We're building a pour-over coffee station for cafés and hotel lobbies, and I need you to design its arm: a table-top six-axis collaborative robot with a two-jaw cup gripper. Staff and guests stand right beside it, so it has to stop when it bumps someone and hold its pose if the power drops. It gets splashed and wiped down daily, the air can reach 40 °C, and nothing along the arm may snag a sleeve. If a joint drive wears out, we want to swap it on site without opening its gear.

Targets: 3 kg at the tool face, gripper included. 622 mm reach, from the shoulder axis to the tool's roll axis. 180°/s on every axis, and at least 150° each way at the base and the tool. Arm and gripper together under 18 kg, and the foot within a 150 mm circle, power plug not counted. The cup is 63 mm across and weighs 0.6 kg full; grip it with 30 N a jaw. The stand has four M6 threads on a 110 mm circle and two 5 mm pins on the same circle. The tool face is ISO 9409-1-50-4-M6, with an eight-pin M12 outlet beside it. Our control cabinet is a separate job. It talks CAN and supplies 48 V through a six-pin M23 plug: 12.5 A for the motors (25 A for 2 s) and a separate 0.8 A control rail, about 640 W in all.

We'll make about 800 a year. It's a mid-priced product: cost matters, but not at the expense of reliability. We assemble and test in house and have CNC turning and milling. Around us are foundries, sheet metal shops, plastic and rubber moulders, grinders, heat treaters, coaters and board assemblers, plus the usual bearing, gear and motor catalogues.

## Design

**What the shoulder has to hold**

The worst case is the arm stretched out level. The payload alone puts 3 × 9.81 × 0.622 = 18 N m on the shoulder, J2. With the weight of the links, and the cup held out in front, I estimate 63 N m. The elbow, J3, sees about 30 N m and the first wrist axis, J4, about 10. The base axis, J1, carries no gravity torque, only acceleration, but its bearing takes the tilt, still to be checked against the maker's moment rating.

Each extra kilogram at the wrist, 520 mm out, adds 5.1 N m at J2. One joint size throughout therefore fails both ways. Large joints at the wrist overload the shoulder, and a joint sized for the wrist can't carry even the payload's 18 N m at J2. I use two sizes: Ø90 for J1 to J3 and Ø80 for J4 to J6.

**Bringing the forearm back over the base**

The reach is 280 mm of upper arm, 240 of forearm and 102 along J5. The upper arm stands 59 + 54 = 113 mm beside J1. If the elbow stepped outward again, the forearm would run 226 mm off the base's plane and twist everything below it. Instead J3 faces inward, and a quarter bend of 54 mm radius brings the forearm back by the same 113 mm, into the plane of J1. The bend narrows from Ø90 to Ø77.

**A 100 to 1 drive inside a 90 mm barrel**

A planetary gear is cheaper, but 5 arc minutes of backlash at the shoulder moves the tool by 0.9 mm at full reach. I choose hollow strain wave gears. 180°/s then means 3,000 rpm at the motor.

| | J1 to J3 | J4 to J6 |
|---|---|---|
| Gear size | 20 | 14 |
| Gear limit, average / peak | 64 / 107 N m | 14 / 36 N m |
| Worst holding load | 63 N m | about 10 N m |
| Motor stack | Ø66 × 30 | Ø50 × 15 |
| Motor, continuous | 1.0 N m | 0.25 N m |
| Brake, times 100 | 120 N m | 30 N m |

At about 70% efficiency the large motor gives 1.0 × 100 × 0.7 = 70 N m, so the gear sets the rating. Shear at its air gap is 2 × 1.0 / (π × 0.05² × 0.03) = 8.5 kPa, modest for a motor shut in a casting. At peak torque, 107 − 63 = 44 N m is left to accelerate the stretched arm.

J2's 63 N m is above the gear's nominal 52 and just under its average limit. The barrel takes no larger gear, and a larger barrel adds weight to the arm. A coffee cycle rarely holds full stretch, but the thin margin stays open: its average torque and the gear's life must be worked out with weighed links. If they fall short, J2 needs a lighter wrist or a larger barrel and gear.

A crossed roller bearing carries each output. The motor shaft runs in two thin ball bearings; the front one is clamped, so it takes the wave generator's thrust both ways. One stepped bore in the gear case centres bearing, gear and motor. Spring-applied brakes sit on the motor shafts and hold in any position.

**Wires through turning joints**

A hose outside the arm snags and collects coffee. Slip rings cost money and wear, and nobody asks for endless turning. So loose PTFE wires pass through a fixed-to-the-output tube in each joint, 12 mm bore in the large size and 7 in the small, and simply twist. They carry motor power, return, earth and a CAN pair from board to board, and control power as far as J6. J3's board feeds the wrist through an 8 A fuse.

Separate motor and control rails let the cabinet cut torque and brakes in two channels. Each drive senses collisions from its motor current.

The one outside lead is the short loop from the M12 outlet to the gripper. It lets the gripper come off as a unit.

**Castings that slide over a sealed drive**

Building the gear straight into the arm saves a gear case, but then every repair opens the gear. I make each drive a complete module, from output flange to circuit board, tested on the bench. The housing is a shell with an internal ledge. Eleven M3 screws (eight in the small size) hold the module to it from the cap's side.

The housing's branch is hollow behind an end wall with only a 24 mm hole (20 in the small one), so no metal core can be drawn from it. Gravity die casting in A356 round a sand core makes that shape, and its tools suit 2,400 housings a year of each size. Seats are bored afterwards. The foot, elbow and both arm tubes are also A356 gravity castings. Each tube is cast with its floor, which saves a separate end piece there.

The rest follows the load:
- Gear cases, motor cases and brake plates are turned and milled in 6061.
- Output flanges are 7075, hard anodised where the seam seal rubs.
- Motor shafts are C45; the sleeves under their seals are hardened 100Cr6.
- Caps are moulded in PC-ABS and squeeze a silicone ring. An NBR lip ring closes each turning seam.

**Holding a 63 mm cup**

The gripper motor's 0.8 N m on a pinion of 5 mm radius gives 160 N, so 80 N on each of two racks. The cup lies 88.5 mm beyond the guide bar, so 30 N there and the rack's own offset put 3.3 N m on each jaw. A rack can't take that. Each jaw is therefore a 33.5 mm slide gripping a ground bar above and below, with 3.3 / 0.0335 ≈ 100 N at each end. At a friction of 0.2 the slide costs 2 × 0.2 × 100 = 40 N and its side guides a little more, which still leaves the 30 N asked for.

The fingers are bows of 32.5 mm radius. Bare metal could let a wet cup slip in motion, so each bow has a moulded silicone lining, 1 mm thick and bonded in, which brings it to the cup's own 31.5 mm. Open, the lined tips stand 66.3 mm apart. They meet the cup after 9 mm of the 10.5 mm stroke.

**Building it and changing a joint**

1. Build and calibrate the six modules.
2. Screw J1's output flange to the foot while its housing is still off; the screws lie under the shell later.
3. Slide the housing over, screw it from the cap's side and plug in the wires. Repeat outward.
4. Fit the tool unit, caps, foot cover and gripper.

A worn drive comes off in the reverse order with its gear shut. The upper arm and forearm each part at a dry spigot with sixteen radial screws, which uncovers the screws inside.

**Check against the brief**

| Target | Verdict |
|---|---|
| 3 kg with gripper | Not shown: J2 holds an estimated 63 of 64 N m, above the gear's nominal 52. To be tested once the gear's life is worked out |
| 622 mm reach | Met: 280 + 240 + 102 |
| 180°/s | To be tested under load on each axis, and only for use with nobody near, since beside people I hold the drives slower. All six at rated torque would need 735 W at the outputs alone, so not all at once without end |
| 150° each way at base and tool | Met: 175° |
| Under 18 kg | Met: 15.5 kg, with the gripper estimated |
| Foot in a 150 mm circle | Met: Ø130, and the socket reaches 70 mm from the axis |
| 63 mm cup, 0.6 kg | Met for size. Its 5.9 N needs a friction of 0.1 at 30 N a jaw, to be tested on a wet cup. That is at rest; a slip in motion spills hot coffee, so the bows are lined with silicone, and the test must include the fastest move |
| 30 N a jaw | To be tested: depends on a greased slide |
| Pose held without power | Met: brakes 120 against 63 N m, and 30 against 10 |
| Stops on contact | To be tested. With J2, J3 and J4 at 180°/s together, the far side of the cup, up to 0.34 m from J4, could strike at 3.14 × (0.86 + 0.58 + 0.34) = 5.6 m/s even without J1, so beside people I hold every drive to a lower speed. Contact force measurements to ISO/TS 15066 set it before release; this may lengthen the coffee cycle, and since guests always stand near, the buyer must say whether that will do |
| Splashes and wiping | To be tested on the arm. Missed at the gripper, which is open round its jaws and has an unsealed GX12 plug: it needs a sealed plug and a shield over slide and motor |
| Nothing to snag | Missed at the gripper's short outside lead; met from the foot to the tool unit. A smooth moulded cover must close the loop, and open to free the M12 plug before the gripper comes off; its weight counts in the 3 kg. Its shape round both plugs, its parting and its fixings have still to be worked out |
| 40 °C air | Missed for the full 7.5 A rating: small sockets on the large drive board reach their limit near 5 A without end. Holding J2 still takes about 0.63 × 7.5 = 4.7 A r.m.s., up to 1.41 × 4.7 = 6.6 A in one lead, and lifting slowly at full stretch takes 63 / 70 × 7.5 = 6.8 A, so both only for short times. The motor leads must be soldered to that board, and every bus plug and socket with over 5 A in a contact, from the foot to J4, be a larger size, for which room has to be found on the boards and in the 24 and 20 mm cable holes that the plugs pass through. A heat run must confirm it |
| Stand, tool face, M12, M23, 48 V | Met in fit, except that the foot's pin holes are drawn at 5.00 mm and need play for the 5 mm pins. Missed for 12.5 A without end at 40 °C: each paired return contact carries (12.5 + 0.8) / 2 = 6.7 A, above that 5 A. The 2 s at 25 A are over the ratings too, since the M23 contacts are rated 20 A and the paired contacts behind them 2 × 8.5 = 17 A. The larger plugs must be chosen for this pulse and the M23's maker must confirm it, then both are to be tested |
| Drive swapped with gear shut | Met; for J1's drive the foot must come off the stand, since its plug lies inside |
| Mid price | Not costed: needs prices for 800 a year |
| Reliability | Not shown: gear and bearing life must be calculated, and the twisting wires cycled |

Two more weak spots remain. The joint limits are in software, with no hard stop to save the wires; one has to be added to each joint. J5's is 65° one way, because from the pose drawn here the gripper would meet J3's cap by 73°; in other poses the controller has to keep the arm clear of itself. The seats together centre the wave generator to about 0.02 mm, and the gear wants about half that, so each shaft's run-out is gauged on the bench. That only finds the bad ones: the seats must be held closer, or the wave generator given a coupling.

The model that follows doesn't have the lead's cover or the new connections yet. Please don't release it before both are in, the other open points are settled and the speed limit is measured and set.

design.py (build123d, millimetres) builds the pieces and their assembly, and ends with product, the parts list, where each made piece names the folder of its shop programs. Its other words: bodies: what moves as one, the first standing still; joins: how the copies of a body hold; joints: a tree, each at 0 in the pose drawn; stops: copies that meet at the end of a range; couples: gears, screws, belts and cables; order: each copy with the way it comes from, and how far; show: about six seconds of the product at work; stands: false if it is held, hung or bolted down; mounted: what a wall, door or bench holds; yearly: how many are made in a year; spec: the ratings, loads, sizes and flows of such a product; drives: what moves each axis; tools: tool points with their payload; harnesses: wires and cables with their ends, holds and runs, cut to length; tolerances: datums, sizes and fits that matter, by piece. Part 1 of 3:

FILE: design.py
"""Six-axis collaborative arm, 3 kg and 622 mm, with a two-jaw cup gripper."""

import math
from dataclasses import dataclass
from functools import cache

from build123d import *


# ---------------------------------------------------------------- links and pose
SHOULDER_H, UPPER_ARM, FOREARM, FLANGE_Z = 140, 280, 240, 100
POSE = {1: 40, 2: -48, 3: 137.5, 4: -187.5, 5: -5, 6: 6}
LIMITS = {1: (-175, 175), 2: (-265, 85), 3: (-150, 150), 4: (-265, 85), 5: (-175, 65), 6: (-175, 175)}
RATIO, SPEED, PAYLOAD = 100, 180, 3

# ---------------------------------------------------------------- threads and fits
PITCH = {2: 0.4, 2.5: 0.45, 3: 0.5, 4: 0.7, 5: 0.8, 6: 1}
CLEAR = {2: 2.4, 2.5: 2.9, 3: 3.4, 4: 4.5, 5: 5.5, 6: 6.6}
HEAD = {2: 3.8, 2.5: 4.5, 3: 5.5, 4: 7, 5: 8.5, 6: 10}
KEY = {2: 1.5, 2.5: 2, 3: 2.5, 4: 3, 5: 4, 6: 5}
SUNK_HEAD, SUNK_BELOW = {2.5: 4.7, 4: 9}, 0.2
SLIP, LOOSE, EDGE = 0.04, 0.1, 0.5  # play of a spigot, play of a shim, lead-in chamfer
RACE, PIN_FIT, RUN = 0.02, 0.02, 0.05  # play of a floating bearing ring, a dowel's hole under or over size, a slide's play each side
TRUE, TIGHT, FINE_PITCH = 0.01, 0.04, 0.5  # play of the gear's pilots and grip of a bearing ring, a press fit, the ring nuts' thread
FLAT_PLAY, CENTRED = 0.15, 0.02  # play across the motor shaft's flats; the zone in which the axes of the gear's seats lie

# ---------------------------------------------------------------- common to all joints
SEAM, BLEND_R, RING_H = 0.5, 7, 4
CAP_BEVEL_W, CAP_BEVEL_H, CAP_SCREW_INSET, CAP_TAPER = 7, 2.5, 4, 0.25
MARK_BACK, MARK_DEPTH = 4, 4.5  # zero mark beside a small branch's face
WALL, CAP_WALL, BOSS_D, BOSS_L, STOCK = 3.5, 2.2, 7, 13, 1.5
RING_BEAD, CAP_SLEEVE_WALL = 0.45, 1
RECESS, DOWEL_D, DOWEL_IN, LINK_THREAD = 3, 3, 3, 7  # link face
DOWEL_PRESS, DOWEL_SLIP = DOWEL_D - PIN_FIT, DOWEL_D + PIN_FIT
CROSS_SINK, CROSS_PILOT, BOSS_T, SEAL_W = 3.2, 1.5, 4, 4
FLANGE_T, FLANGE_SPIGOT_H, TUBE_SEAT, RELIEF_H = 4, 2, 6, 0.5
MOUTH_L, COLLAR_H, GLAND, GLAND_Z, WIPE = 8, 1, 1.5, (1.3, 5), 0.2  # the housing's mouth, and the lip ring in the turning seam with its overlap
LEDGE_T, SEAT_H, WEB_R, LOBE_R, NOTCH_D, RING_THREAD = 5, 4, 2, 8.5, 9, 8  # where the drive module sits in its housing
PILOT_H, EAR_T, EAR_W, EAR_ANGLE = 3, 4, 6, 50
HUB_D, RABBET_D, RABBET_ROOM = 38, 68, 0.2  # the large motor's bearing hubs, and the rabbet between its case and its brake plate
BALL_W, LIP, WAVE_H, WAVE_T = 4, 1, 0.8, 0.4  # 67-series bearings, their shoulder, wave washer
RETAINER_T, RETAINER_PCD, RETAINER_HOLE, RETAINER_THREAD = 1.21, 32, 2.2, 4.5  # the small front bearing's retainer
LOCK_D, LOCK_H, LOCK_SLOT, LOCK_THREAD = 34, 4, 4, 3.2  # the large one's is a threaded ring
NIP = 0.1  # how far the bearing stands proud under its retainer
SHIM_T, SHIM_W = 1, 2  # under each encoder ring; picked from 0.1 to 1.9 in steps of 0.1 once the module is gauged
PLATE_T, PLATE_GAP, LEAD_SLOT, LEAD_ANGLE = 5.8, 0.7, 10, 200
BRAKE_H, BRAKE_PILOT, BRAKE_HUB, BRAKE_ANGLE, BRAKE_LEAD_ANGLE, NUT_T = 12, 1.5, (1, 6.5), 20, 169, 2.5
NUT_THREAD = NUT_T + SHIM_T  # a ring nut still clamps on the thinnest shim
ENCODER_H, ENCODER_T, READ_GAP, READER_T, READER_SINK, READER_LEAD_ANGLE = 2.6, 2, 0.4, 2, 3, 161
PILLAR_THREAD, BOARD_T, BOARD_HOLE = 8, 1.6, 2.7
GROMMET_LIP, WIRE_SLOT, SLOT_ANGLE, ELBOW_GRIP = 1.5, 2.4, 105, 3.1
PEG_D, PEG_AHEAD, PIN_PITCH = 3, 4.32, 3  # Micro-Fit 3.0 headers and their pegs
BUS_X, BUS_Y, MOTOR_SOCKET, TOOL_SOCKET = 9, 6.5, (-3.5, -12), (4, -12.5)
BRAKE_SOCKET, SENSOR_SOCKET, ENCODER_SOCKET = (-12.5, 23), (-13, -21.75), (-14, 17)
NOTCH_DEPTH, NOTCH_Y = 5.5, (4, 14)  # wire notches in the drive board's rim


@dataclass(eq=False)
class Size:
    """One size of joint. z runs along its axis toward the cap and x along its branch, from where the two cross."""

    name: str
    axes: tuple
    d: float  # barrel
    out: float  # to the next link's face
    top: float  # rim under the orange ring
    branch: float
    branch_d: float
    cap_h: float
    cap_screw: tuple
    link_wall: float
    cable_hole: float
    link_n: int  # screws from the output flange into the next link
    link_angle: float
    end_pcd: float  # screws of a tube end
    flange_d: float
    flange_screw: tuple  # from the output flange into the bearing
    flange_n: int
    flange_pcd: float
    flange_spigot: float
    cross_d: float  # crossed roller bearing
    cross_w: float
    cross_pitch: float
    cross_pcd: float
    cross_n: int
    cross_screw: tuple
    seal: tuple
    ring_h: float  # the gear case's ring of threads
    module_angles: tuple  # its screws in each quarter
    spline_d: float  # strain wave gear
    spline_w: float
    spline_pcd: float
    spline_n: int
    spline_screw: tuple
    teeth_d: float
    cup_l: float
    cup_room: float
    boss_d: float
    boss_pcd: float
    boss_n: int
    boss_screw: tuple
    tube_d: float
    tube_bore: float
    bush_d: float
    tube_bearing: float
    shaft_d: float
    ball_d: float
    shaft_seal: tuple
    wave_free: float  # the wave washer's free height, for about 18 N
    stator_d: float
    stack: float
    winding: float
    air_gap_d: float
    rotor_bore: float
    pilot_d: float
    pilot_bore: float
    nest: tuple  # how far the motor is let into the case's floor and into the brake plate, round their bearings
    case_d: float
    case_screw: tuple
    ear_root: float
    ledge_d: float  # all of the module above its gear case passes the housing's ledge
    plate_rim: tuple  # the brake plate's rim, below and above the brake's seat
    brake_d: float
    motor_ring: float
    output_ring: float
    rated: float  # the gear's limit for average torque
    peak: float  # its limit when starting and stopping
    amps: float  # the motor's, r.m.s. without end
    grip: float  # bore of the grommet that holds the bus
    grommet_hole: float
    pillar_h: float  # the board stands above the housing's rim, where a hand reaches the tie
    pillar_af: float  # the tie passes between pillar and encoder
    pillar_stud: float
    bus_row: int  # pins in a row of the bus sockets
    pegs: tuple

    def __post_init__(s):
        s.r, s.bore = s.d / 2, s.d - 2 * WALL
        s.face = SEAM - s.out
        s.flange_z = RELIEF_H - RECESS - s.out
        s.cross_z = FLANGE_T + RELIEF_H - s.out
        s.cross_top = s.cross_z + s.cross_w
        s.tube_z = s.cross_z + FLANGE_SPIGOT_H - TUBE_SEAT
        s.boss_z = s.cross_top - 1
        s.spline_z = s.boss_z + s.cup_l
        s.spline_top = s.spline_z + s.spline_w
        s.case_z = s.spline_top + PILOT_H + 0.5
        s.front_z = s.case_z + SEAL_W + LIP
        s.floor_z = s.front_z + BALL_W
        s.stack_z = s.floor_z + 1 + s.winding - s.nest[0]
        s.stack_top = s.stack_z + s.stack
        s.room_z, s.room_top = s.stack_z - s.winding - PLATE_GAP, s.stack_top + s.winding + PLATE_GAP
        s.plate_z = s.room_top - s.nest[1]
        s.brake_z = s.plate_z + PLATE_T
        s.case_top = s.brake_z - s.plate_rim[0]
        s.shaft_top = s.brake_z + BRAKE_H
        s.encoder_top = s.shaft_top + ENCODER_H
        s.reader_top = s.encoder_top + READ_GAP + READER_T
        s.plate_top = s.brake_z + s.plate_rim[1]
        s.board_z = s.plate_top + s.pillar_h
        s.cap_z = s.top + RING_H
        s.cap_top = s.cap_z + s.cap_h
        s.cap_seat = s.cap_top - 1.7 - s.cap_screw[0]
        s.cap_screw_r = s.r - CAP_SCREW_INSET
        s.rim_d, s.ring_d = s.bore + 1, s.bore - 1  # output flange, gear case
        s.link_r, s.ear_r = s.rim_d / 2 - 3, s.ring_d / 2 - 3
        s.lobe_r = s.bore / 2 - 0.2 - LOBE_R
        s.stator_seat, s.room_d = s.stator_d + SLIP, s.stator_d - 2
        s.board_r, s.pillar_r = s.ledge_d / 2 - 0.3, (s.ledge_d - HEAD[2.5]) / 2 - 1
        s.socket_y = BUS_Y + PIN_PITCH * (s.bus_row - 1) / 2
        s.brake_screw_r = s.brake_d / 2 - 3
        s.journal, s.end_d, s.end_flats = s.shaft_d + TRUE, s.shaft_d - 1, s.shaft_d - 2 - FLAT_PLAY
        s.shaft_z, s.hub_top = s.spline_z - NUT_T, s.spline_top + 2
        s.journal_z, s.encoder_z = s.hub_top + RELIEF_H, s.encoder_top - ENCODER_T
        s.neck_d, s.neck_z, s.tube_top = s.tube_d - 1, s.encoder_z - SHIM_T, s.encoder_top + NUT_T
        s.tube_bearing_z = s.shaft_top - SHIM_T - BALL_W
        s.end_thread, s.boss_thread = s.link_wall + 1.5, s.boss_screw[1] - BOSS_T + 1.5
        s.flange_seat = s.flange_z + s.flange_screw[0]
        s.flange_thread = s.flange_seat + s.flange_screw[1] - s.cross_z + 1.5


LARGE = Size("Large", (1, 2, 3), d=90, out=59, top=52, branch=54, branch_d=89.5, cap_h=17, cap_screw=(3, 25),
             link_wall=9, cable_hole=24, link_n=16, link_angle=12.5, end_pcd=42,
             flange_d=70, flange_screw=(4, 10), flange_n=10, flange_pcd=40, flange_spigot=30,
             cross_d=70, cross_w=14, cross_pitch=51, cross_pcd=63, cross_n=12, cross_screw=(3, 18), seal=(47, 55),
             ring_h=15, module_angles=(-22.5, 0, 22.5),
             spline_d=70, spline_w=7.5, spline_pcd=62, spline_n=12, spline_screw=(3, 14),
             teeth_d=50.8, cup_l=21.5, cup_room=55, boss_d=32, boss_pcd=24, boss_n=8, boss_screw=(5, 12),
             tube_d=15, tube_bore=12, bush_d=12, tube_bearing=21, shaft_d=25, ball_d=32,
             shaft_seal=(28, 35), wave_free=1.8,
             stator_d=66, stack=30, winding=4, air_gap_d=50, rotor_bore=40, pilot_d=70, pilot_bore=68,
             nest=(7.3, 1.7), case_d=70, case_screw=(3, 40), ear_root=6.5, ledge_d=71, plate_rim=(15.5, 4.5),
             brake_d=56, motor_ring=43, output_ring=26, rated=64, peak=107, amps=7.5,
             grip=4.6, grommet_hole=7, pillar_h=15, pillar_af=4.5, pillar_stud=5, bus_row=5, pegs=(-3.85, 3.85))
SMALL = Size("Small", (4, 5, 6), d=80, out=52, top=48, branch=50, branch_d=77, cap_h=15, cap_screw=(2.5, 20),
             link_wall=8, cable_hole=20, link_n=8, link_angle=21, end_pcd=32,
             flange_d=60, flange_screw=(3, 10), flange_n=8, flange_pcd=29, flange_spigot=22,
             cross_d=58, cross_w=12, cross_pitch=36, cross_pcd=51, cross_n=6, cross_screw=(3, 16), seal=(35, 42),
             ring_h=11, module_angles=(-8, 8),
             spline_d=50, spline_w=6, spline_pcd=44, spline_n=6, spline_screw=(3, 12),
             teeth_d=35.6, cup_l=18.5, cup_room=38.5, boss_d=24, boss_pcd=18, boss_n=6, boss_screw=(4, 10),
             tube_d=10, tube_bore=7, bush_d=8, tube_bearing=15, shaft_d=20, ball_d=27,
             shaft_seal=(22, 28), wave_free=1.3,
             stator_d=50, stack=15, winding=4, air_gap_d=35, rotor_bore=26, pilot_d=55, pilot_bore=51,
             nest=(0, 0), case_d=59, case_screw=(3, 10), ear_root=3.5, ledge_d=61, plate_rim=(2, BRAKE_PILOT),
             brake_d=48, motor_ring=35, output_ring=21, rated=14, peak=36, amps=2,
             grip=3, grommet_hole=6, pillar_h=18, pillar_af=4, pillar_stud=8, bus_row=3, pegs=(0,))
SIZE = {n: s for s in (LARGE, SMALL) for n in s.axes}

# ---------------------------------------------------------------- foot
FOOT_D, FOOT_H, FOOT_RIM, FOOT_NECK, FOOT_NECK_R = 130, SHOULDER_H - LARGE.out, 3, 15, 40
POCKET_R, POCKET_Z, BOLT_PCD = 18, 10, 110
FOOT_BORE, FOOT_PIN_D, FOOT_PIN_DEPTH, FOOT_DRAFT = 88, 5, 6, 2.5
COVER_D, COVER_EAR, COVER_PLAY, COVER_T, COVER_Z, COVER_PCD, COVER_ANGLE = 93, 10, 0.6, 1.52, 5, 95, 22.5
INLET_Z, INLET_R, INLET_SPOT, INLET_HOLE, INLET_BACK, EARTH_R = 26, 51, 36, 20, 10, 33
INLET_FLANGE, INLET_FLANGE_T, INLET_PITCH, INLET_THREAD = 25, 2.5, 19.8, 6.5  # M23 receptacle with a square flange
CLIP_D, CLIP_BORE, CLIP_ARM, CLIP_W, CLIP_T, LUG_T = 7, 4.8, 7.5, 7, 2, 0.8

# ---------------------------------------------------------------- arm tubes and elbow
ARM_L, BAND_W, BAND_PROUD = UPPER_ARM - 2 * LARGE.branch, 18, 0.2
ARM_SEAT, BAND_SEAT, BAND_STRETCH, ROW_SCREWS = 81, 88, 1, 16
PLUG_L, PLUG_FLOOR, PLUG_WALL, RIM_GAP, SPOT_LAND = 20, 5, 7, 0.2, 4
BEND_R, ELBOW_L, FORE_D = LARGE.branch, 62, SMALL.branch_d
FORE_L = FOREARM - ELBOW_L - SMALL.branch
FORE_SEAT, ELBOW_WALL, ELBOW_BORE, ELBOW_PLUG = 69, 4.5, 56, 30

# ---------------------------------------------------------------- tool unit; z from the J5 axis toward the tool
TOOL_D, LIGHT_Z, LIGHT_H, TOOL_SHOULDER, TOOL_PCD, TOOL_N = 80, 64.5, 2.5, 92, 70, 8
ISO_D, ISO_PCD, ISO_RECESS, ISO_DEPTH, ISO_PIN, ISO_PIN_ANGLE = 63, 50, 31.5, 6, 6, 135  # ISO 9409-1-50-4-M6
M12_Z, M12_ANGLE, M12_SEAT, M12_SPOT, M12_FACE, M12_THREAD = 79, 45, 38, 21, 3, 16
M12_BEND, M12_TOP, M12_ARM, M12_SWING = 22, 36, 24, 12
TOOL_BORE, TOOL_ROOF, TOOL_POCKET, TOOL_FLOOR, TOOL_LEDGE, ISO_THREAD = 62, 88, 44, 60, 63, 8
TOOL_PILOT, TOOL_DOWEL_ANGLE, TOOL_CLOCK, WINDOW_W, LIGHT_PLAY = 77, 32, 12, 7, 0.1
TOOL_BOARD_D, TOOL_BOARD_PCD, TOOL_BOARD_ANGLE, TOOL_SLOT_ANGLE, LIGHT_BORE = 58, 51, 22.5, 157.5, 59

# ---------------------------------------------------------------- gripper, in the same frame
ADAPTER_T, PEDESTAL_H, PEDESTAL_R = 10, 3.5, 3
SLEEVE_W, SLEEVE_H, SLEEVE_WALL, SLEEVE_R, SLEEVE_END = 48, 32, 1.8, 2, 212
SLEEVE_SCREW_X, SLEEVE_SCREW_Z, GX_Z, GX_NOTCH, GX_THREAD, GX_FLANGE, GX_L = 10, 187, 122.5, 20, 12, 1.5, 33
GX_NOTCH_END, GX_NOTCH_R, SLEEVE_SCREW = 131, 5.5, 2.5
JAW_X, JAW_T, JAW_H, JAW_END, JAW_SCREW_Z, JAW_PIN = 15.5, 6, 20, 227, 220, (7, 4)
FINGER_X, FINGER_T, FINGER_W, FINGER_ROOT, CHANNEL_R = 11, 8, 8.5, (213.5, 228.5), 3.25
BOW_X, CUP_R, LINING_T, CUP_Z, FINGER_SWEEP = 9, 31.5, 1, 292, 130  # open, the tips pass the 63 mm cup; the bows shut on it with 1.5 of stroke in hand
FRAME_Z, FRAME_W, FRAME_H = FLANGE_Z + ADAPTER_T + PEDESTAL_H, 44, 28.2
MOUTH_Z, MOUTH_H, JAW_GAP = 211, 22, 0.2  # the jaws' slides lie side by side between the frame's two rims
FRAME_END, FRAME_WALL, FRAME_FLOOR, FRAME_POCKET, FRAME_SCREW = 193, 9, 2, 30, (18.5, 10.5)
HORN_X, HORN_W, MILL_R = 7, 8, 3.5
ADAPTER_SINK, ADAPTER_SPIGOT, MOTOR_SINK, RACK_SINK = 6.5, 4, 4, 2.2
MOTOR_D, MOTOR_L, MOTOR_BOSS, MOTOR_PCD, MOTOR_SHAFT, MOTOR_FLAT = 22, 46, 10, 17, 4, 1.5
MODULE, PINION_TEETH, GEAR_W, BACKLASH = 0.5, 20, 5, 0.05
GUIDE_W, GUIDE_H, GUIDE_SCREW_X, GUIDE_SINK, GUIDE_PLAY, GUIDE_ROOM = 16, 5, 11.5, 3.2, 0.04, 0.5
RACK_BACK, RACK_LIFT, RACK_GAPS, RACK_PIN = 10.5, 0.3, (-2, 10), 2.5
RACK_SCREWS, RACK_DOWELS = ((-8, 18.5), 7.4), ((-0.8, 11.8), 8)  # each row along the rack and across it
JAW_LIP, STROKE = 3, 10.5
JAW_OPEN = FRAME_W / 2 + SLEEVE_WALL - SLEEVE_W / 2  # the jaws stop flat on the sleeve, and shut on each other
MOTOR_Z, PINION_Z, PINION_R = FRAME_END - FRAME_WALL, FRAME_END + EDGE / 2, MODULE * PINION_TEETH / 2
RACK_Z, RACK_TOP, SLIDE_X = FRAME_END + RACK_LIFT, FRAME_END + GEAR_W, (STROKE - FRAME_W / 2, FRAME_W / 2)
GUIDE_Z = RACK_TOP + JAW_LIP
GUIDE_TOP = GUIDE_Z + GUIDE_H
SLIDE_TOP, GROOVE_Y, GROOVE_Z = GUIDE_TOP + JAW_LIP, GUIDE_W / 2 + GUIDE_ROOM, (GUIDE_Z - GUIDE_PLAY / 2, GUIDE_TOP + GUIDE_PLAY / 2)
STEM_X, BOW_R, CHANNEL_Z = FINGER_X + FINGER_W, CUP_R + LINING_T, FINGER_ROOT[0] - CHANNEL_R

UP, DOWN = (Align.CENTER, Align.CENTER, Align.MIN), (Align.CENTER, Align.CENTER, Align.MAX)
FLIP = Rot(180, 0, 0)


# ================================================================ shared features
def chamfered(outline):
    """Corners (diameter, z) or (diameter, z, chamfer) of a turned piece, as points (radius, z)."""
    corners, points = [Vector(c[0] / 2, c[1]) for c in outline], []
    for k, (corner, given) in enumerate(zip(corners, outline)):
        beside = corners[k - 1], corners[(k + 1) % len(corners)]
        points += [corner + (other - corner).normalized() * given[2] for other in beside] if len(given) > 2 else [corner]
    return [(p.X, p.Y) for p in points]


def section(outline):
    with BuildSketch(Plane.XZ) as half:
        with BuildLine():
            Polyline(*chamfered(outline), close=True)
        make_face()
    return half.sketch


def ring(bore, d, z0, z1, *edge):
    return [(bore, z0, *edge), (d, z0, *edge), (d, z1, *edge), (bore, z1, *edge)]


def turned(outline):
    with BuildPart() as piece:
        revolve(section(outline), Axis.Z)
    return piece.part


def circle(radius, count, z, start=0.0, facing=Location()):
    """Places on a bolt circle."""
    return [Rot(0, 0, start + 360 * k / count) * Pos(radius, 0, z) * facing for k in range(count)]


def radial(radius, count, z, start=0.0):
    return circle(radius, count, z, start, Rot(0, 90, 0))


def drilled(places, d, depth):
    with Locations(*places):
        Cylinder(d / 2, depth, align=DOWN, mode=Mode.SUBTRACT)


def tapped(places, d, depth, pitches=3):
    """Blind threads, with the core hole some pitches deeper."""
    drilled(places, d, depth)
    drilled(places, d - PITCH[d], depth + pitches * PITCH[d])


def countersunk(places, d, depth):
    with Locations(*[place * Rot(0, 0, 30) for place in places]):
        CounterSinkHole(CLEAR[d] / 2, SUNK_HEAD[d] / 2 + SUNK_BELOW, depth, 90)


def link_screws(s, z):
    return circle(s.link_r, s.link_n, z, s.link_angle)


def end_screws(s, z):
    return circle(s.end_pcd / 2, s.flange_n, z, 180 / s.flange_n)


def link_dowel(s, z, facing=Location()):
    return circle(s.flange_pcd / 2, 1, z, 0, facing)


def flange_screws(s, z):
    return circle(s.flange_pcd / 2, s.flange_n, z, 180 / s.flange_n, FLIP)


def bearing_screws(s, z):
    return circle(s.cross_pcd / 2, s.cross_n, z, 180 / s.cross_n, FLIP)


def case_screws(s, z, radius=None):
    return circle(radius or s.ear_r, 4, z, EAR_ANGLE)


def module_screws(s, z, radius=None):
    """Between the motor case's ears; the dowel has the first place in the middle."""
    return [p for quarter in range(0, 360, 90) for a in s.module_angles if quarter + a for p in circle(radius or s.ear_r, 1, z, EAR_ANGLE - 45 + quarter + a)]


def module_dowel(s, z, facing=Location()):
    return circle(s.ear_r, 1, z, EAR_ANGLE - 45, facing)


def driver_notches(s, z):
    """A straight driver reaches the link screws through these."""
    return circle(s.ring_d / 2 - 0.6, s.link_n, z, EAR_ANGLE + 180 / s.link_n)


def branch_face(s):
    return Plane((s.branch, 0, 0), x_dir=(0, 0, 1), z_dir=(1, 0, 0)).location


def recess_outline(s):
    floor = -RECESS
    return [(0, 0), (s.flange_d + 2 * EDGE, 0), (s.flange_d, -EDGE), (s.flange_d, floor), (s.cable_hole + 2, floor),
            (s.cable_hole, floor - 1), (s.cable_hole, floor - s.link_wall), (0, floor - s.link_wall)]


def link_face(s, face):
    """What a drive module's output flange is screwed to: recess, cable hole, threads and dowel hole."""
    add(face * turned(recess_outline(s)), mode=Mode.SUBTRACT)
    tapped([face * p for p in link_screws(s, 0)], 3, LINK_THREAD)
    drilled([face * p for p in link_dowel(s, -RECESS)], DOWEL_SLIP, DOWEL_IN + 1)


# ================================================================ joint housings, caps and rings
@cache
def housing_skin(s, stock=0):
    with BuildPart() as skin:
        with Locations((0, 0, s.face - stock)):
            Cylinder(s.r, s.top - s.face + 2 * stock, rotation=(0, 0, 180), align=UP)
        with Locations(Plane.YZ):
            Cylinder(s.branch_d / 2, s.branch + stock, rotation=(0, 0, -90), align=UP)
        fillet([e for e in skin.edges() if e.geom_type not in (GeomType.LINE, GeomType.CIRCLE)], BLEND_R)
    return skin.part


@cache
def housing_room(s):
    """The cored hollow: barrel and branch, less the ledge for the drive module and the bosses for the cap's screws."""
    low, high, past = s.case_z - SEAT_H, s.case_z + LEDGE_T + STOCK, 2 * STOCK
    with BuildPart() as room:
        with Locations(Plane.YZ):
            Cylinder(s.r - 7, s.branch - RECESS - s.link_wall, align=UP)
        fillet(room.faces().sort_by(Axis.X)[-1].edges(), 3)
        drilled([Pos(0, 0, high)], 2 * s.d, high - low)
        with BuildSketch(Plane.XZ) as half:
            Polygon(*chamfered([(0, s.face - past), (s.bore, s.face - past), (s.bore, low), (s.ring_d - past, low), (s.ring_d - past, s.case_z - STOCK),
                                (s.ledge_d - past, s.case_z - STOCK), (s.ledge_d - past, high), (s.bore, high), (s.bore, s.top + past), (0, s.top + past)]), align=None)
            fillet(half.vertices().sort_by_distance((s.bore / 2, high, 0))[0], WEB_R)
        revolve(axis=Axis.Z)
        with Locations(*circle(s.cap_screw_r, 4, s.top - BOSS_L, 45)):
            Cylinder(BOSS_D / 2, BOSS_L + STOCK, align=UP, mode=Mode.SUBTRACT)
            Cone(0, BOSS_D / 2, BOSS_D, align=DOWN, mode=Mode.SUBTRACT)
    return room.part


def housing(s):
    with BuildPart() as shell:
        add(housing_skin(s))
        add(housing_room(s), mode=Mode.SUBTRACT)
        # mouth with the seam seal's seat, the drive module's seat, and the ledge that it is screwed to
        gland, mouth, gland_top, ledge_top = s.rim_d + 2 * GLAND, s.rim_d + 1, GLAND_Z[1] - s.out, s.case_z + LEDGE_T
        revolve(section([(0, s.face), (gland + 0.6, s.face), (gland, s.face + 0.3), (gland, gland_top), (mouth, gland_top),
                         (mouth, MOUTH_L - s.out), (0, MOUTH_L - s.out)]), Axis.Z, mode=Mode.SUBTRACT)
        drilled([Pos(0, 0, s.case_z)], s.ring_d, SEAT_H)
        revolve(section([(0, s.case_z), (s.ledge_d + 0.8, s.case_z), (s.ledge_d, s.case_z + 0.4), (s.ledge_d, ledge_top + STOCK),
                         (0, ledge_top + STOCK)]), Axis.Z, mode=Mode.SUBTRACT)
        drilled(case_screws(s, ledge_top + STOCK + WEB_R, s.lobe_r), 2 * LOBE_R, SEAT_H + LEDGE_T + STOCK + WEB_R)
        drilled(module_screws(s, ledge_top + STOCK + WEB_R, s.lobe_r), 2 * LOBE_R, STOCK + WEB_R)
        drilled(module_screws(s, ledge_top), CLEAR[3], LEDGE_T)
        drilled(module_dowel(s, s.case_z, FLIP), DOWEL_SLIP, LEDGE_T + STOCK + WEB_R)
        tapped(circle(s.cap_screw_r, 4, s.top, 45), s.cap_screw[0], cap_thread(s))
        # the branch takes the next drive module or a tube end
        link_face(s, branch_face(s))
        tapped([branch_face(s) * p for p in end_screws(s, -RECESS)], s.flange_screw[0], s.end_thread)
        if s is SMALL:
            tapped([zero_mark()], 3, MARK_DEPTH)
    return shell.part


def cap_thread(s):
    return math.ceil(s.top - s.cap_seat + s.cap_screw[1] + 1)


def zero_mark():
    return Pos(SMALL.branch - MARK_BACK, 0, -SMALL.branch_d / 2 - EDGE) * FLIP


def make_large_housing():
    return housing(LARGE)


def make_small_housing():
    return housing(SMALL)


def cap_outline(s):
    return [(s.d, s.cap_z), (s.d - 2 * CAP_TAPER, s.cap_top - CAP_BEVEL_H), (s.d - 2 * CAP_BEVEL_W, s.cap_top), (0, s.cap_top)]


def cap_sleeve_d(s):
    return CLEAR[s.cap_screw[0]] + 2 * CAP_SLEEVE_WALL


def cap_skin(s):
    head = HEAD[s.cap_screw[0]]
    with BuildPart() as skin:
        revolve(section([(0, s.cap_z), *cap_outline(s)]), Axis.Z)
        fillet(skin.edges().filter_by(GeomType.CIRCLE).group_by(Axis.Z)[1], 0.6)
        with Locations(*circle(s.cap_screw_r, 4, s.cap_seat, 45)):
            Cone(head / 2 + 0.2, head / 2 + 0.3, s.cap_top - s.cap_seat, align=UP, mode=Mode.SUBTRACT)
    return skin.part


def cap(s):
    thread, inside = s.cap_screw[0], s.d - 2 * CAP_WALL
    with BuildPart() as lid:
        add(cap_skin(s))
        with BuildPart(mode=Mode.SUBTRACT):
            revolve(section([(0, s.cap_z), (inside, s.cap_z), (inside - 2 * CAP_TAPER, s.cap_top - CAP_WALL - 1.8, 1),
                             (s.d - 2 * CAP_BEVEL_W - 1, s.cap_top - CAP_WALL), (0, s.cap_top - CAP_WALL)]), Axis.Z)
            with Locations(*circle(s.cap_screw_r, 4, s.cap_z, 45)):
                Cone(BOSS_D / 2, BOSS_D / 2 + 1, s.cap_h, align=UP, mode=Mode.SUBTRACT)
        # sleeves pass through the ring and set its squeeze
        with Locations(*circle(s.cap_screw_r, 4, s.top, 45)):
            Cone(cap_sleeve_d(s) / 2 - 0.05, cap_sleeve_d(s) / 2, RING_H, align=UP)
            Cone(CLEAR[thread] / 2 + 0.1, CLEAR[thread] / 2 - 0.1, RING_H + s.cap_h, align=UP, mode=Mode.SUBTRACT)
    return lid.part


def make_large_cap():
    return cap(LARGE)


def make_small_cap():
    return cap(SMALL)


def cap_ring(s):
    bead, low, high = s.d - CAP_WALL, s.top - RING_BEAD, s.cap_z + RING_BEAD
    with BuildPart() as gasket:
        revolve(section([(s.bore, s.top), (bead - 1.2, s.top), (bead - 0.4, low), (bead + 0.4, low), (bead + 1.2, s.top), (s.d, s.top),
                         (s.d, s.cap_z), (bead + 1.2, s.cap_z), (bead + 0.4, high), (bead - 0.4, high), (bead - 1.2, s.cap_z), (s.bore, s.cap_z)]), Axis.Z)
        with Locations(*circle(s.cap_screw_r, 4, s.top + RING_H / 2, 45)):  # eyes, with a bead round each screw
            Cylinder(BOSS_D / 2 + 0.2, RING_H)
            Cylinder(BOSS_D / 2 - 0.1, high - low)
        drilled(circle(s.cap_screw_r, 4, high, 45), cap_sleeve_d(s), high - low)
    return gasket.part


def make_large_cap_ring():
    return cap_ring(LARGE)


def make_small_cap_ring():
    return cap_ring(SMALL)


# ================================================================ made pieces inside a joint
def seam_seal(s):
    """Bonded in the housing's mouth. Only its greased lip rubs, on the flange's hard anodised rim, with about 0.1 N m of drag."""
    d, rim, (low, high) = s.rim_d + 2 * GLAND - SLIP, s.rim_d, (z - s.out for z in GLAND_Z)
    return turned([(d, high - GLAND), (d, high), (rim + 1, high), (rim + 1, high - GLAND), (rim - 2 * WIPE, low + 0.3), (rim - 0.1, low), (rim + 1.4, low)])


def make_large_seam_seal():
    return seam_seal(LARGE)


def make_small_seam_seal():
    return seam_seal(SMALL)


def output_flange_outline(s):
    """The collar keeps splashes off the seam seal; the rim's taper leads its lip on."""
    d, spigot, land, top = s.flange_d - SLIP, s.flange_spigot - RACE, s.seal[0], s.cross_z + FLANGE_SPIGOT_H
    seat, collar, gland, rim = s.tube_d - RACE - TIGHT, s.rim_d + 2 * GLAND - 0.6, COLLAR_H - s.out, FLANGE_T - s.out
    return [(s.bush_d, s.flange_z, EDGE), (d, s.flange_z, EDGE), (d, -s.out), (collar, -s.out), (collar, gland), (s.rim_d, gland),
            (s.rim_d, rim - 1.2), (s.rim_d - 0.8, rim), (land, rim), (land, s.cross_z), (spigot, s.cross_z), (spigot, top, EDGE),
            (seat, top, EDGE), (seat, s.tube_z), (s.bush_d, s.tube_z)]


def output_flange(s):
    thread, thick = s.flange_screw[0], s.cross_z - s.flange_z
    with BuildPart() as flange:
        revolve(section(output_flange_outline(s)), Axis.Z)
        drilled(link_screws(s, FLANGE_T - s.out), CLEAR[3], FLANGE_T)
        drilled(link_dowel(s, s.cross_z), DOWEL_PRESS, thick)
        drilled(flange_screws(s, s.flange_z), CLEAR[thread], thick)
        drilled(flange_screws(s, s.flange_z), HEAD[thread] + 0.5, s.flange_seat - s.flange_z)
    return flange.part


def make_large_output_flange():
    return output_flange(LARGE)


def make_small_output_flange():
    return output_flange(SMALL)


def gear_case_outline(s):
    """One stepped bore centres the output bearing, the circular spline and the motor case."""
    low, d = s.case_z - s.ring_h, s.ring_d - SLIP
    step = [(s.pilot_d, s.spline_top), (s.spline_d, s.spline_top, EDGE)] if s.pilot_d > s.spline_d else []
    return [(s.cup_room, s.cross_top, 0.3), (s.cross_d, s.cross_top, EDGE), (s.cross_d, low), (d, low, EDGE), (d, s.case_z, 0.8),
            (s.pilot_d, s.case_z, 0.3), *step, (s.spline_d, s.spline_z), (s.cup_room, s.spline_z)]


def gear_case(s):
    with BuildPart() as case:
        revolve(section(gear_case_outline(s)), Axis.Z)
        drilled(driver_notches(s, s.case_z), NOTCH_D, s.ring_h)
        tapped(case_screws(s, s.case_z) + module_screws(s, s.case_z), 3, RING_THREAD)
        drilled(module_dowel(s, s.case_z), DOWEL_PRESS, RING_THREAD)
        tapped(circle(s.spline_pcd / 2, s.spline_n, s.spline_z), 3, RING_THREAD)
        tapped(bearing_screws(s, s.cross_top), 3, RING_THREAD)
    return case.part


def make_large_gear_case():
    return gear_case(LARGE)


def make_small_gear_case():
    return gear_case(SMALL)


def cable_tube_outline(s, stock=0):
    """The output encoder's ring sits on the neck, between a shim on the shoulder and a ring nut."""
    d = s.tube_d - RACE + stock
    return [(s.tube_bore, s.tube_z, 0.3), (d, s.tube_z, 0.3 + stock / 2), (d, s.neck_z), (s.neck_d, s.neck_z), (s.neck_d, s.tube_top, 0.3), (s.tube_bore, s.tube_top, 0.3)]


def make_large_cable_tube():
    return turned(cable_tube_outline(LARGE))


def make_small_cable_tube():
    return turned(cable_tube_outline(SMALL))


def motor_case_outline(s, flange_d, wall):
    """Both sizes have the same front, with pilot, seal and bearing; the wall leads from the flange round to the bearing's seat."""
    low, pilot, lip = s.case_z - PILOT_H, s.pilot_d - TRUE, s.ball_d - 2
    return [(lip, s.case_z + SEAL_W), (s.shaft_seal[1], s.case_z + SEAL_W), (s.shaft_seal[1], s.case_z, EDGE), (s.pilot_bore, s.case_z),
            (s.pilot_bore, low), (pilot, low, EDGE), (pilot, s.case_z), (flange_d, s.case_z), *wall,
            (s.ball_d - TRUE, s.floor_z - NIP, 0.3), (s.ball_d - TRUE, s.front_z), (lip, s.front_z)]


def large_motor_case_outline(flange_d, thread_d=LOCK_D):
    s = LARGE
    rabbet, top, hub_top = RABBET_D - TRUE, s.case_top + PILOT_H, s.floor_z + LOCK_H
    return motor_case_outline(s, flange_d, [(flange_d, s.case_top), (rabbet, s.case_top), (rabbet, top, 0.3), (s.stator_seat, top, 0.4),
                                            (s.stator_seat, hub_top), (thread_d, hub_top, 0.2 + (LOCK_D - thread_d) / 2), (thread_d, s.floor_z - NIP)])


def small_motor_case_outline(flange_d):
    s = SMALL
    return motor_case_outline(s, flange_d, [(flange_d, s.case_z + EAR_T), (s.case_d, s.case_z + EAR_T), (s.case_d, s.case_top, 0.3), (s.stator_seat, s.case_top, EDGE),
                                            (s.stator_seat, s.stack_z), (s.room_d, s.stack_z), (s.room_d, s.floor_z - NIP)])


def motor_case_ears(s, radius=None):
    with BuildSketch() as plan:
        Circle(radius or s.board_r)
        with PolarLocations(s.ear_r - EAR_W / 2, 4, EAR_ANGLE):
            SlotCenterToCenter(EAR_W, EAR_W)
        offset(amount=s.ear_root)
        offset(amount=-s.ear_root)
    return plan.sketch


def lead_slot(s):
    """The motor's leads leave through this slot in case and brake plate."""
    with BuildSketch(Plane.XY.offset(s.stack_top)) as slot:
        with PolarLocations(s.stator_d / 2 + 3, 1, LEAD_ANGLE):
            SlotCenterToCenter(8, LEAD_SLOT)
    return slot.sketch


def retainer_screws(z):
    return circle(RETAINER_PCD / 2, 4, z, 45)


def make_large_motor_case():
    """A thin cup that passes the housing's ledge, with four ribs for the tie screws. The front bearing's hub stands inside the rotor."""
    s = LARGE
    with BuildPart() as case:
        extrude(Plane.XY.offset(s.case_z) * motor_case_ears(s), EAR_T)
        extrude(Plane.XY.offset(s.case_z) * motor_case_ears(s, s.case_d / 2), s.case_top - s.case_z)
        drilled([Pos(0, 0, s.case_top)], RABBET_D, s.case_top - s.case_z)
        revolve(section(large_motor_case_outline(s.case_d)), Axis.Z)
        # trough round the hub, with the stator's shoulder
        revolve(section([(HUB_D, s.room_z), (s.room_d, s.room_z), (s.room_d, s.stack_z), (s.stator_seat, s.stack_z),
                         (s.stator_seat, s.case_top), (HUB_D, s.case_top)]), Axis.Z, mode=Mode.SUBTRACT)
        drilled(case_screws(s, s.case_top), CLEAR[3], s.case_top - s.case_z)
    return case.part


def make_small_motor_case():
    s = SMALL
    with BuildPart() as case:
        extrude(Plane.XY.offset(s.case_z) * motor_case_ears(s), EAR_T)
        drilled([Pos(0, 0, s.case_z + EAR_T)], s.stator_d, EAR_T)
        revolve(section(small_motor_case_outline(s.case_d + EDGE)), Axis.Z)
        drilled(case_screws(s, s.case_z + EAR_T), CLEAR[3], EAR_T)
        tapped(circle(s.pillar_r, 4, s.case_top), 2.5, 5.5)
        tapped(retainer_screws(s.floor_z - NIP), 2, RETAINER_THREAD)
        extrude(lead_slot(s), s.case_top - s.stack_top, mode=Mode.SUBTRACT)
    return case.part


def large_retainer_outline():
    bore, nose, thread_z = LARGE.ball_d - 2, LARGE.ball_d, LOCK_H - NUT_T
    return [(bore, 0), (nose, 0), (nose, thread_z), (LOCK_D, thread_z, 0.3), (LOCK_D, LOCK_H), (bore, LOCK_H)]


def make_large_bearing_retainer():
    """Screws into the hub and clamps the front bearing's outer ring on the case's lip, so that it takes the wave generator's thrust both ways."""
    with BuildPart() as retainer:
        revolve(section(large_retainer_outline()), Axis.Z)
        with Locations((0, 0, LOCK_H)):  # slots for a face spanner
            Box(LOCK_D + 2, LOCK_SLOT, 1, align=DOWN, mode=Mode.SUBTRACT)
    return retainer.part


def retainer_rims():
    return SMALL.ball_d - 2, RETAINER_PCD + RETAINER_HOLE + 2 * round(RETAINER_T, 1)


def make_small_bearing_retainer():
    """A plate under four screws does the same in the small joints."""
    bore, d = retainer_rims()
    with BuildPart() as retainer:
        with BuildSketch():
            Circle(d / 2)
            Circle(bore / 2, mode=Mode.SUBTRACT)
        extrude(amount=RETAINER_T)
        drilled(retainer_screws(RETAINER_T), RETAINER_HOLE, RETAINER_T)
    return retainer.part


def shaft_sleeve_outline(s, stock=0):
    """The front nut clamps wave generator, sleeve and the bearing's inner ring on the shaft's shoulder. The shaft seal runs on the sleeve."""
    bore, d, low, high = s.journal + RACE - 2 * stock, s.shaft_seal[0] + 2 * stock, s.hub_top - stock, s.front_z + stock
    lead = 1 + 5 * stock  # a taper of 1 in 4 leads the seal's lip on
    return [(bore, low), (d, low), (d, high - lead), (d - lead / 2, high), (bore, high, 0.2 + 2 * stock)]


def make_large_shaft_sleeve():
    return turned(shaft_sleeve_outline(LARGE))


def make_small_shaft_sleeve():
    return turned(shaft_sleeve_outline(SMALL))


def rotor_seat(s, step):
    """The large rotor overhangs the front bearing's hub, so its collar lies at the rear."""
    seat, collar, rotor_z, rotor_top = s.rotor_bore - SLIP, s.rotor_bore + 1.4, s.stack_z - 1, s.stack_top + 1
    if s is LARGE:
        seat_z, collar_top = s.floor_z + LOCK_H + 1, s.plate_z - 1
        return [(step, seat_z), (seat, seat_z, EDGE), (seat, rotor_top), (collar, rotor_top), (collar, collar_top), (step, collar_top)]
    collar_z = s.floor_z + 2
    return [(step, collar_z), (collar, collar_z), (collar, rotor_z), (seat, rotor_z), (seat, rotor_top, EDGE), (step, rotor_top)]


def motor_shaft_outline(s):
    bore, step = s.tube_d + 2, s.shaft_d + 2
    return [(bore, s.shaft_z, EDGE), (s.end_d, s.shaft_z, 0.3), (s.end_d, s.journal_z), (s.journal, s.journal_z, 0.2),
            (s.journal, s.floor_z), (step, s.floor_z), *rotor_seat(s, step), (step, s.plate_z),
            (s.journal, s.plate_z), (s.journal, s.brake_z + BRAKE_HUB[0], 0.2), (s.end_d, s.brake_z + BRAKE_HUB[0]), (s.end_d, s.shaft_top, 0.3),
            (s.tube_bearing - TRUE, s.shaft_top, 0.3), (s.tube_bearing - TRUE, s.tube_bearing_z), (s.tube_bearing - 1.5, s.tube_bearing_z),
            (s.tube_bearing - 1.5, s.tube_bearing_z - 1), (bore, s.tube_bearing_z - 1)]


def motor_shaft(s):
    with BuildPart() as shaft:
        revolve(section(motor_shaft_outline(s)), Axis.Z)
        # flats drive the wave generator at one end, the brake hub and the encoder ring at the other; a ring nut clamps each end
        for z0, z1 in ((s.shaft_z, s.journal_z), (s.brake_z + BRAKE_HUB[0], s.shaft_top)):
            with Locations(*circle(s.end_flats / 2 + 1, 2, z0, 90)):
                Box(2, s.end_d, z1 - z0, align=UP, mode=Mode.SUBTRACT)
    return shaft.part


def make_large_motor_shaft():
    return motor_shaft(LARGE)


def make_small_motor_shaft():
    return motor_shaft(SMALL)


def brake_plate_outline(s, skirt):
    """Both sizes have the same seats for rear bearing and brake; the skirt joins the motor case."""
    lip = s.ball_d - 3
    return [(lip, s.brake_z - LIP), (s.ball_d + RACE, s.brake_z - LIP), (s.ball_d + RACE, s.plate_z, 0.3), *skirt,
            (s.case_d, s.plate_top, 0.3), (s.brake_d + RACE, s.plate_top, 0.3), (s.brake_d + RACE, s.brake_z), (lip, s.brake_z)]


def large_brake_plate_outline(flange_d):
    s = LARGE
    bore, low, rabbet_top, ear_top = s.stator_d + 2 * RABBET_ROOM, s.stack_top + EDGE, s.case_top + PILOT_H + RABBET_ROOM, s.case_top + EAR_T
    return brake_plate_outline(s, [(s.room_d, s.plate_z), (s.room_d, low), (bore, low), (bore, rabbet_top), (RABBET_D, rabbet_top),
                                   (RABBET_D, s.case_top, 0.3), (flange_d, s.case_top), (flange_d, ear_top), (s.case_d, ear_top)])

def small_brake_plate_outline():
    s = SMALL
    bore, spigot, low = s.stator_d - 2.4, s.stator_seat - TRUE, s.stack_top + 0.1
    return brake_plate_outline(s, [(bore, s.plate_z), (bore, low), (spigot, low, EDGE), (spigot, s.case_top), (s.case_d, s.case_top)])


def make_large_brake_plate():
    """An end bell on the case's rabbet. The tie screws clamp its ears on the ribs, and the pillars stand in its rim."""
    s = LARGE
    with BuildPart() as plate:
        extrude(Plane.XY.offset(s.case_top) * motor_case_ears(s), EAR_T)
        drilled([Pos(0, 0, s.case_top + EAR_T)], s.case_d - 1, EAR_T)
        revolve(section(large_brake_plate_outline(2 * s.board_r)), Axis.Z)
        revolve(section(ring(HUB_D, s.room_d, s.plate_z, s.room_top)), Axis.Z, mode=Mode.SUBTRACT)  # trough for the end windings
        drilled(case_screws(s, s.case_top + EAR_T), CLEAR[3], EAR_T)
        tapped(circle(s.pillar_r, 4, s.plate_top), 2.5, s.pillar_stud + 1)
        drilled(brake_screws(s, s.brake_z), 2.5, s.brake_z - s.room_top)
        extrude(lead_slot(s), s.plate_top - s.stack_top, mode=Mode.SUBTRACT)
    return plate.part


def make_small_brake_plate():
    s = SMALL
    with BuildPart() as plate:
        revolve(section(small_brake_plate_outline()), Axis.Z)
        drilled(circle(s.pillar_r, 4, s.plate_top), BOARD_HOLE, s.plate_top - s.case_top)
        drilled(brake_screws(s, s.brake_z), 2.5, PLATE_T)
        extrude(lead_slot(s), s.plate_top - s.stack_top, mode=Mode.SUBTRACT)
    return plate.part


def wire_way(s, angle):
    """The grommet's hole, and the slot through which the bus leaves it when the board is taken off."""
    Circle(s.grommet_hole / 2, mode=Mode.SUBTRACT)
    with PolarLocations(s.r / 2, 1, angle):
        Rectangle(s.r, WIRE_SLOT, mode=Mode.SUBTRACT)


def drive_board(s):
    notch_y, notch_w = sum(NOTCH_Y) / 2, NOTCH_Y[1] - NOTCH_Y[0]
    with BuildPart() as board:
        with BuildSketch():
            Circle(s.board_r)
            with Locations((-s.board_r, -notch_y), (-s.board_r, notch_y)):  # the motor's leads; the brake's and the encoder's
                RectangleRounded(2 * NOTCH_DEPTH, notch_w, 1.5, mode=Mode.SUBTRACT)
            wire_way(s, SLOT_ANGLE)
            with PolarLocations(s.pillar_r, 4):
                Circle(BOARD_HOLE / 2, mode=Mode.SUBTRACT)
            with Locations(*[(BUS_X + PEG_AHEAD, y + peg) for y in (s.socket_y, -s.socket_y) for peg in s.pegs], (MOTOR_SOCKET[0] - PEG_AHEAD, MOTOR_SOCKET[1])):
                Circle(PEG_D / 2, mode=Mode.SUBTRACT)
        extrude(amount=BOARD_T)
    return board.part


def make_large_drive_board():
    return drive_board(LARGE)


def make_small_drive_board():
    return drive_board(SMALL)


# ================================================================ bought pieces inside a joint
def roller_track(s, play):
    """The row of crossed rollers, as one ridge of the inner ring."""
    mid, half, d = (s.cross_z + SEAL_W + s.cross_top) / 2, 3 + play, s.cross_pitch + 2 * play
    return [(d, mid - half), (d + 2 * half, mid), (d, mid + half)]


def make_cross_outer_ring(s):
    bore, seat, pilot, top = s.cross_pitch + 0.1, s.cross_z + SEAL_W, s.cup_room - TRUE, s.cross_top + CROSS_PILOT
    with BuildPart() as race:
        revolve(section([(s.seal[1], s.cross_z, 0.3), (s.seal[1], seat), (bore, seat), *roller_track(s, 0.05), (bore, top), (pilot, top, 0.3),
                         (pilot, s.cross_top), (s.cross_d, s.cross_top, EDGE), (s.cross_d, s.cross_z)]), Axis.Z)
        with Locations(*bearing_screws(s, s.cross_z)):
            CounterBoreHole(CLEAR[3] / 2, HEAD[3] / 2 + 0.2, CROSS_SINK)
    return race.part


def make_cross_inner_ring(s):
    """The output seal runs on this ring's hardened and ground land, 1.5 or more from its ends."""
    bore, recess_top, land_top = s.tube_d + 0.4, s.cross_z + FLANGE_SPIGOT_H + EDGE, s.cross_z + SEAL_W + EDGE
    with BuildPart() as race:
        revolve(section([(s.flange_spigot, s.cross_z, EDGE), (s.seal[0], s.cross_z, EDGE), (s.seal[0], land_top), (s.cross_pitch, land_top),
                         *roller_track(s, 0), (s.cross_pitch, s.cross_top), (s.boss_d + TRUE, s.cross_top, 0.3), (s.boss_d + TRUE, s.boss_z),
                         (bore, s.boss_z), (bore, recess_top), (s.flange_spigot, recess_top)]), Axis.Z)
        drilled(circle(s.boss_pcd / 2, s.boss_n, s.boss_z), s.boss_screw[0], s.boss_thread)
        drilled(flange_screws(s, s.cross_z), s.flange_screw[0], s.flange_thread)
        drilled(link_dowel(s, s.cross_z, FLIP), DOWEL_D + SLIP, DOWEL_IN + 1)
    return race.part


def make_circular_spline(s):
    with BuildPart() as spline:
        revolve(section(ring(s.teeth_d + 0.1, s.spline_d - TRUE, s.spline_z, s.spline_top, EDGE)), Axis.Z)  # the fine teeth are smooth faces
        drilled(circle(s.spline_pcd / 2, s.spline_n, s.spline_top), CLEAR[3], s.spline_w)
    return spline.part


def make_flexspline(s):
    bore, teeth, wall, inside, floor = s.tube_d + 1, s.teeth_d - 0.2, s.teeth_d - 1, s.teeth_d - 2, s.boss_z + 2
    with BuildPart() as cup:
        revolve(section([(bore, s.boss_z), (s.boss_d, s.boss_z, 0.3), (s.boss_d, floor), (wall, floor, 1.5), (wall, s.spline_z - 1),
                         (teeth, s.spline_z), (teeth, s.spline_top), (inside, s.spline_top), (inside, floor + 0.5, 1.2),
                         (s.boss_d, floor + 0.5), (s.boss_d, s.boss_z + BOSS_T), (bore, s.boss_z + BOSS_T, EDGE)]), Axis.Z)
        drilled(circle(s.boss_pcd / 2, s.boss_n, s.boss_z + BOSS_T), CLEAR[s.boss_screw[0]], BOSS_T)
    return cup.part


def flatted_bore(s):
    with BuildSketch() as bore:
        Circle(s.end_d / 2 + TRUE / 2)
        Rectangle(s.shaft_d, s.end_flats + FLAT_PLAY, mode=Mode.INTERSECT)
    return bore.sketch


def make_wave_generator(s):
    d, ball, track, top, hub = s.teeth_d - 2.2, 0.07 * s.teeth_d, 0.82 * s.teeth_d, s.spline_top - 0.3, s.shaft_d + 4
    mid = s.spline_z + s.spline_w / 2
    with BuildPart() as cam:  # its ellipse of a few tenths is drawn round
        revolve(section([(0, s.spline_z), (d, s.spline_z, EDGE), (d, top), (track + 0.8 * ball, top), (track + 0.8 * ball, mid),
                         (track - 0.8 * ball, mid), (track - 0.8 * ball, top), (hub, top), (hub, s.hub_top), (0, s.hub_top)]), Axis.Z)
        with Locations(*circle(track / 2, 23, mid)):
            Sphere(ball / 2)
        extrude(flatted_bore(s), s.out, both=True, mode=Mode.SUBTRACT)
    return cam.part


def make_stator(s):
    with BuildPart() as stack:
        revolve(section(ring(s.air_gap_d, s.stator_d, s.stack_z, s.stack_top, 0.3)), Axis.Z)
        with Locations(*circle(s.air_gap_d / 2, 18, s.stack_z, 10)):
            Box(2.4, 1.2, s.stack, align=UP, mode=Mode.SUBTRACT)
    return stack.part


def make_windings(s):
    bore, d, low, high = s.air_gap_d + 2.6, s.stator_d - 4, s.stack_z - s.winding, s.stack_top + s.winding
    with BuildPart() as coils:
        revolve(section([(bore, low, 1), (d, low, 1), (d, s.stack_z), (bore, s.stack_z)]), Axis.Z)
        revolve(section([(bore, s.stack_top), (d, s.stack_top), (d, high, 1), (bore, high, 1)]), Axis.Z)
        with Locations(*circle((bore + d) / 4, 18, low, 10), *circle((bore + d) / 4, 18, high, 10)):
            Box(d / 2 - bore / 2 + 2, 0.8, 1.5 * s.winding, mode=Mode.SUBTRACT)
    return coils.part


def make_rotor(s):
    d = s.air_gap_d - 1.2
    with BuildPart() as rotor:
        revolve(section(ring(s.rotor_bore, d, s.stack_z - 1, s.stack_top + 1, 0.3)), Axis.Z)
        with Locations(*circle(d / 2, 20, s.stack_z - 1, 9)):
            Box(4, 0.5, s.stack + 2, align=UP, mode=Mode.SUBTRACT)
    return rotor.part


def brake_screws(s, z):
    return circle(s.brake_screw_r, 3, z, BRAKE_ANGLE)


def make_brake(s):
    """Friction plate, armature and magnet, with the gap for the disc between the first two, and a pilot for the encoder."""
    z, bore, room, pilot, step = s.brake_z, s.shaft_d + 8, s.brake_d - 11, s.brake_d - 2, s.shaft_top - BRAKE_PILOT
    with BuildPart() as magnet:
        revolve(section([(bore, z), (s.brake_d, z, 0.3), (s.brake_d, z + 2), (s.brake_d - 1, z + 2), (s.brake_d - 1, z + 4.2), (s.brake_d, z + 4.2),
                         (s.brake_d, step), (pilot, step), (pilot, s.shaft_top, 0.3), (bore, s.shaft_top), (bore, z + 4.2), (room, z + 4.2),
                         (room, z + 2), (bore, z + 2)]), Axis.Z)
        drilled(brake_screws(s, s.shaft_top), CLEAR[2.5], BRAKE_H)
    return magnet.part


def make_brake_disc(s):
    z, hub, d, (low, high) = s.brake_z, s.shaft_d + 5, s.brake_d - 12, BRAKE_HUB
    with BuildPart() as disc:  # the lining slides on its hub; the two are drawn as one
        revolve(section([(0, z + low), (hub, z + low), (hub, z + 2.1), (d, z + 2.1), (d, z + 4.1), (hub, z + 4.1), (hub, z + high), (0, z + high)]), Axis.Z)
        extrude(flatted_bore(s), s.top, mode=Mode.SUBTRACT)
    return disc.part


def make_motor_encoder_ring(s):
    z, hub, bore, floor = s.brake_z + BRAKE_HUB[1] + SHIM_T, s.shaft_d + 7, s.output_ring + 3, s.shaft_top - NUT_T
    with BuildPart() as track:
        revolve(section([(0, z), (hub, z), (hub, s.encoder_z), (s.motor_ring, s.encoder_z), (s.motor_ring, s.encoder_top), (bore, s.encoder_top),
                         (bore, floor), (0, floor)]), Axis.Z)
        extrude(flatted_bore(s), s.top, mode=Mode.SUBTRACT)
    return track.part


def make_output_encoder_ring(s):
    return turned([(s.neck_d + RACE, s.encoder_z, 0.15), (s.output_ring, s.encoder_z, 0.3), (s.output_ring, s.encoder_top), (s.neck_d + RACE, s.encoder_top)])


def make_shim(d):
    return turned(ring(d + LOOSE, d + 2 * SHIM_W, 0, SHIM_T))


def make_encoder_reader(s):
    """The dual encoder's read heads, potted in a carrier that is centred on the brake."""
    skirt, pilot, room, bore, face = s.shaft_top - BRAKE_PILOT + 0.2, s.brake_d - 2 + TRUE, s.motor_ring + 1, s.tube_d + 4, s.encoder_top + READ_GAP
    with BuildPart() as reader:
        revolve(section([(pilot, skirt), (s.brake_d, skirt), (s.brake_d, s.reader_top, 0.3), (bore, s.reader_top), (bore, face), (room, face),
                         (room, s.shaft_top), (pilot, s.shaft_top)]), Axis.Z)
        with Locations(*brake_screws(s, s.reader_top)):
            CounterBoreHole(CLEAR[2.5] / 2, HEAD[2.5] / 2 + 0.1, READER_SINK)
    return reader.part


def make_ring_nut(d):
    with BuildPart() as nut:
        revolve(section(ring(d, d + 4, 0, NUT_T, 0.2)), Axis.Z)
        with Locations((0, 0, NUT_T)):  # slots for a face spanner
            Box(d + 4, 2, 1, align=DOWN, mode=Mode.SUBTRACT)
    return nut.part


def ball_track(bore, d, play):
    mid, half = (bore + d) / 2 + 2 * play, 0.6 + play
    return [(mid, 0), (mid, BALL_W / 2 - half), (mid + 2 * half, BALL_W / 2), (mid, BALL_W / 2 + half), (mid, BALL_W)]


def make_inner_ring(bore, d):
    return turned([(bore, 0, 0.3), *ball_track(bore, d, 0), (bore, BALL_W, 0.3)])


def make_outer_ring(bore, d):
    return turned([(d, 0, 0.3), *ball_track(bore, d, 0.03), (d, BALL_W, 0.3)])


def make_lip_seal(bore, d, w):
    return turned([(bore + 1, 0), (d, 0), (d, w, 0.4), (d - 2, w), (d - 2, 1), (bore + 2.6, 1), (bore + 2, w - 0.6), (bore, w - 1.2), (bore, w - 1.6)])


def make_wave_washer(s):
    """Three waves, as the brake plate presses them down from their free height."""
    with BuildLine() as rims:
        for d in (s.ball_d - 3, s.ball_d - 0.8):
            Spline([(p * Pos(0, 0, (WAVE_H - WAVE_T) * (0, 0.5, 1, 0.5)[k % 4])).position for k, p in enumerate(circle(d / 2, 12, 0))], periodic=True)
    with BuildPart() as washer:
        add(Solid.extrude(Face.make_surface_from_curves(*rims.edges()), (0, 0, WAVE_T)))
    return washer.part


def make_pillar(s):
    with BuildPart() as pillar:
        with BuildSketch():
            RegularPolygon(s.pillar_af / 2, 6, major_radius=False, rotation=30)
        extrude(amount=s.pillar_h)
        Cylinder(1.25, s.pillar_stud, align=DOWN)
        drilled([Pos(0, 0, s.pillar_h)], 2.5, PILLAR_THREAD)
    return pillar.part


def make_cable_bush(s):
    bore, collar, z, top = s.bush_d - 2, 1.5 * s.bush_d, s.flange_z, s.tube_z
    return turned([(bore, z - 1, EDGE), (collar, z - 1), (collar, z), (s.bush_d, z), (s.bush_d, top, 0.3), (bore, top, 0.3)])


def make_grommet(s, grip):
    low, high, d = -GROMMET_LIP, BOARD_T + GROMMET_LIP, s.grommet_hole + 2 * GROMMET_LIP
    return turned([(grip, low, EDGE), (d, low, 1), (d, 0), (s.grommet_hole, 0), (s.grommet_hole, BOARD_T),
                   (d, BOARD_T), (d, high, 1), (grip, high, EDGE)])


# ================================================================ foot
FOOT_ROOF, FOOT_LEAN = FOOT_H - RECESS - LARGE.link_wall, 2 * math.tan(math.radians(FOOT_DRAFT))
INLET = radial(INLET_R, 1, INLET_Z, 180)[0]
EARTH, CLIP = (circle(EARTH_R, 1, FOOT_ROOF, angle, FLIP)[0] for angle in (135, 270))


def cover_screws(z, facing=Location()):
    return circle(COVER_PCD / 2, 4, z, COVER_ANGLE, facing)


def inlet_screws(z):
    return [Pos(i * INLET_PITCH / 2, k * INLET_PITCH / 2, z) for i in (-1, 1) for k in (-1, 1)]
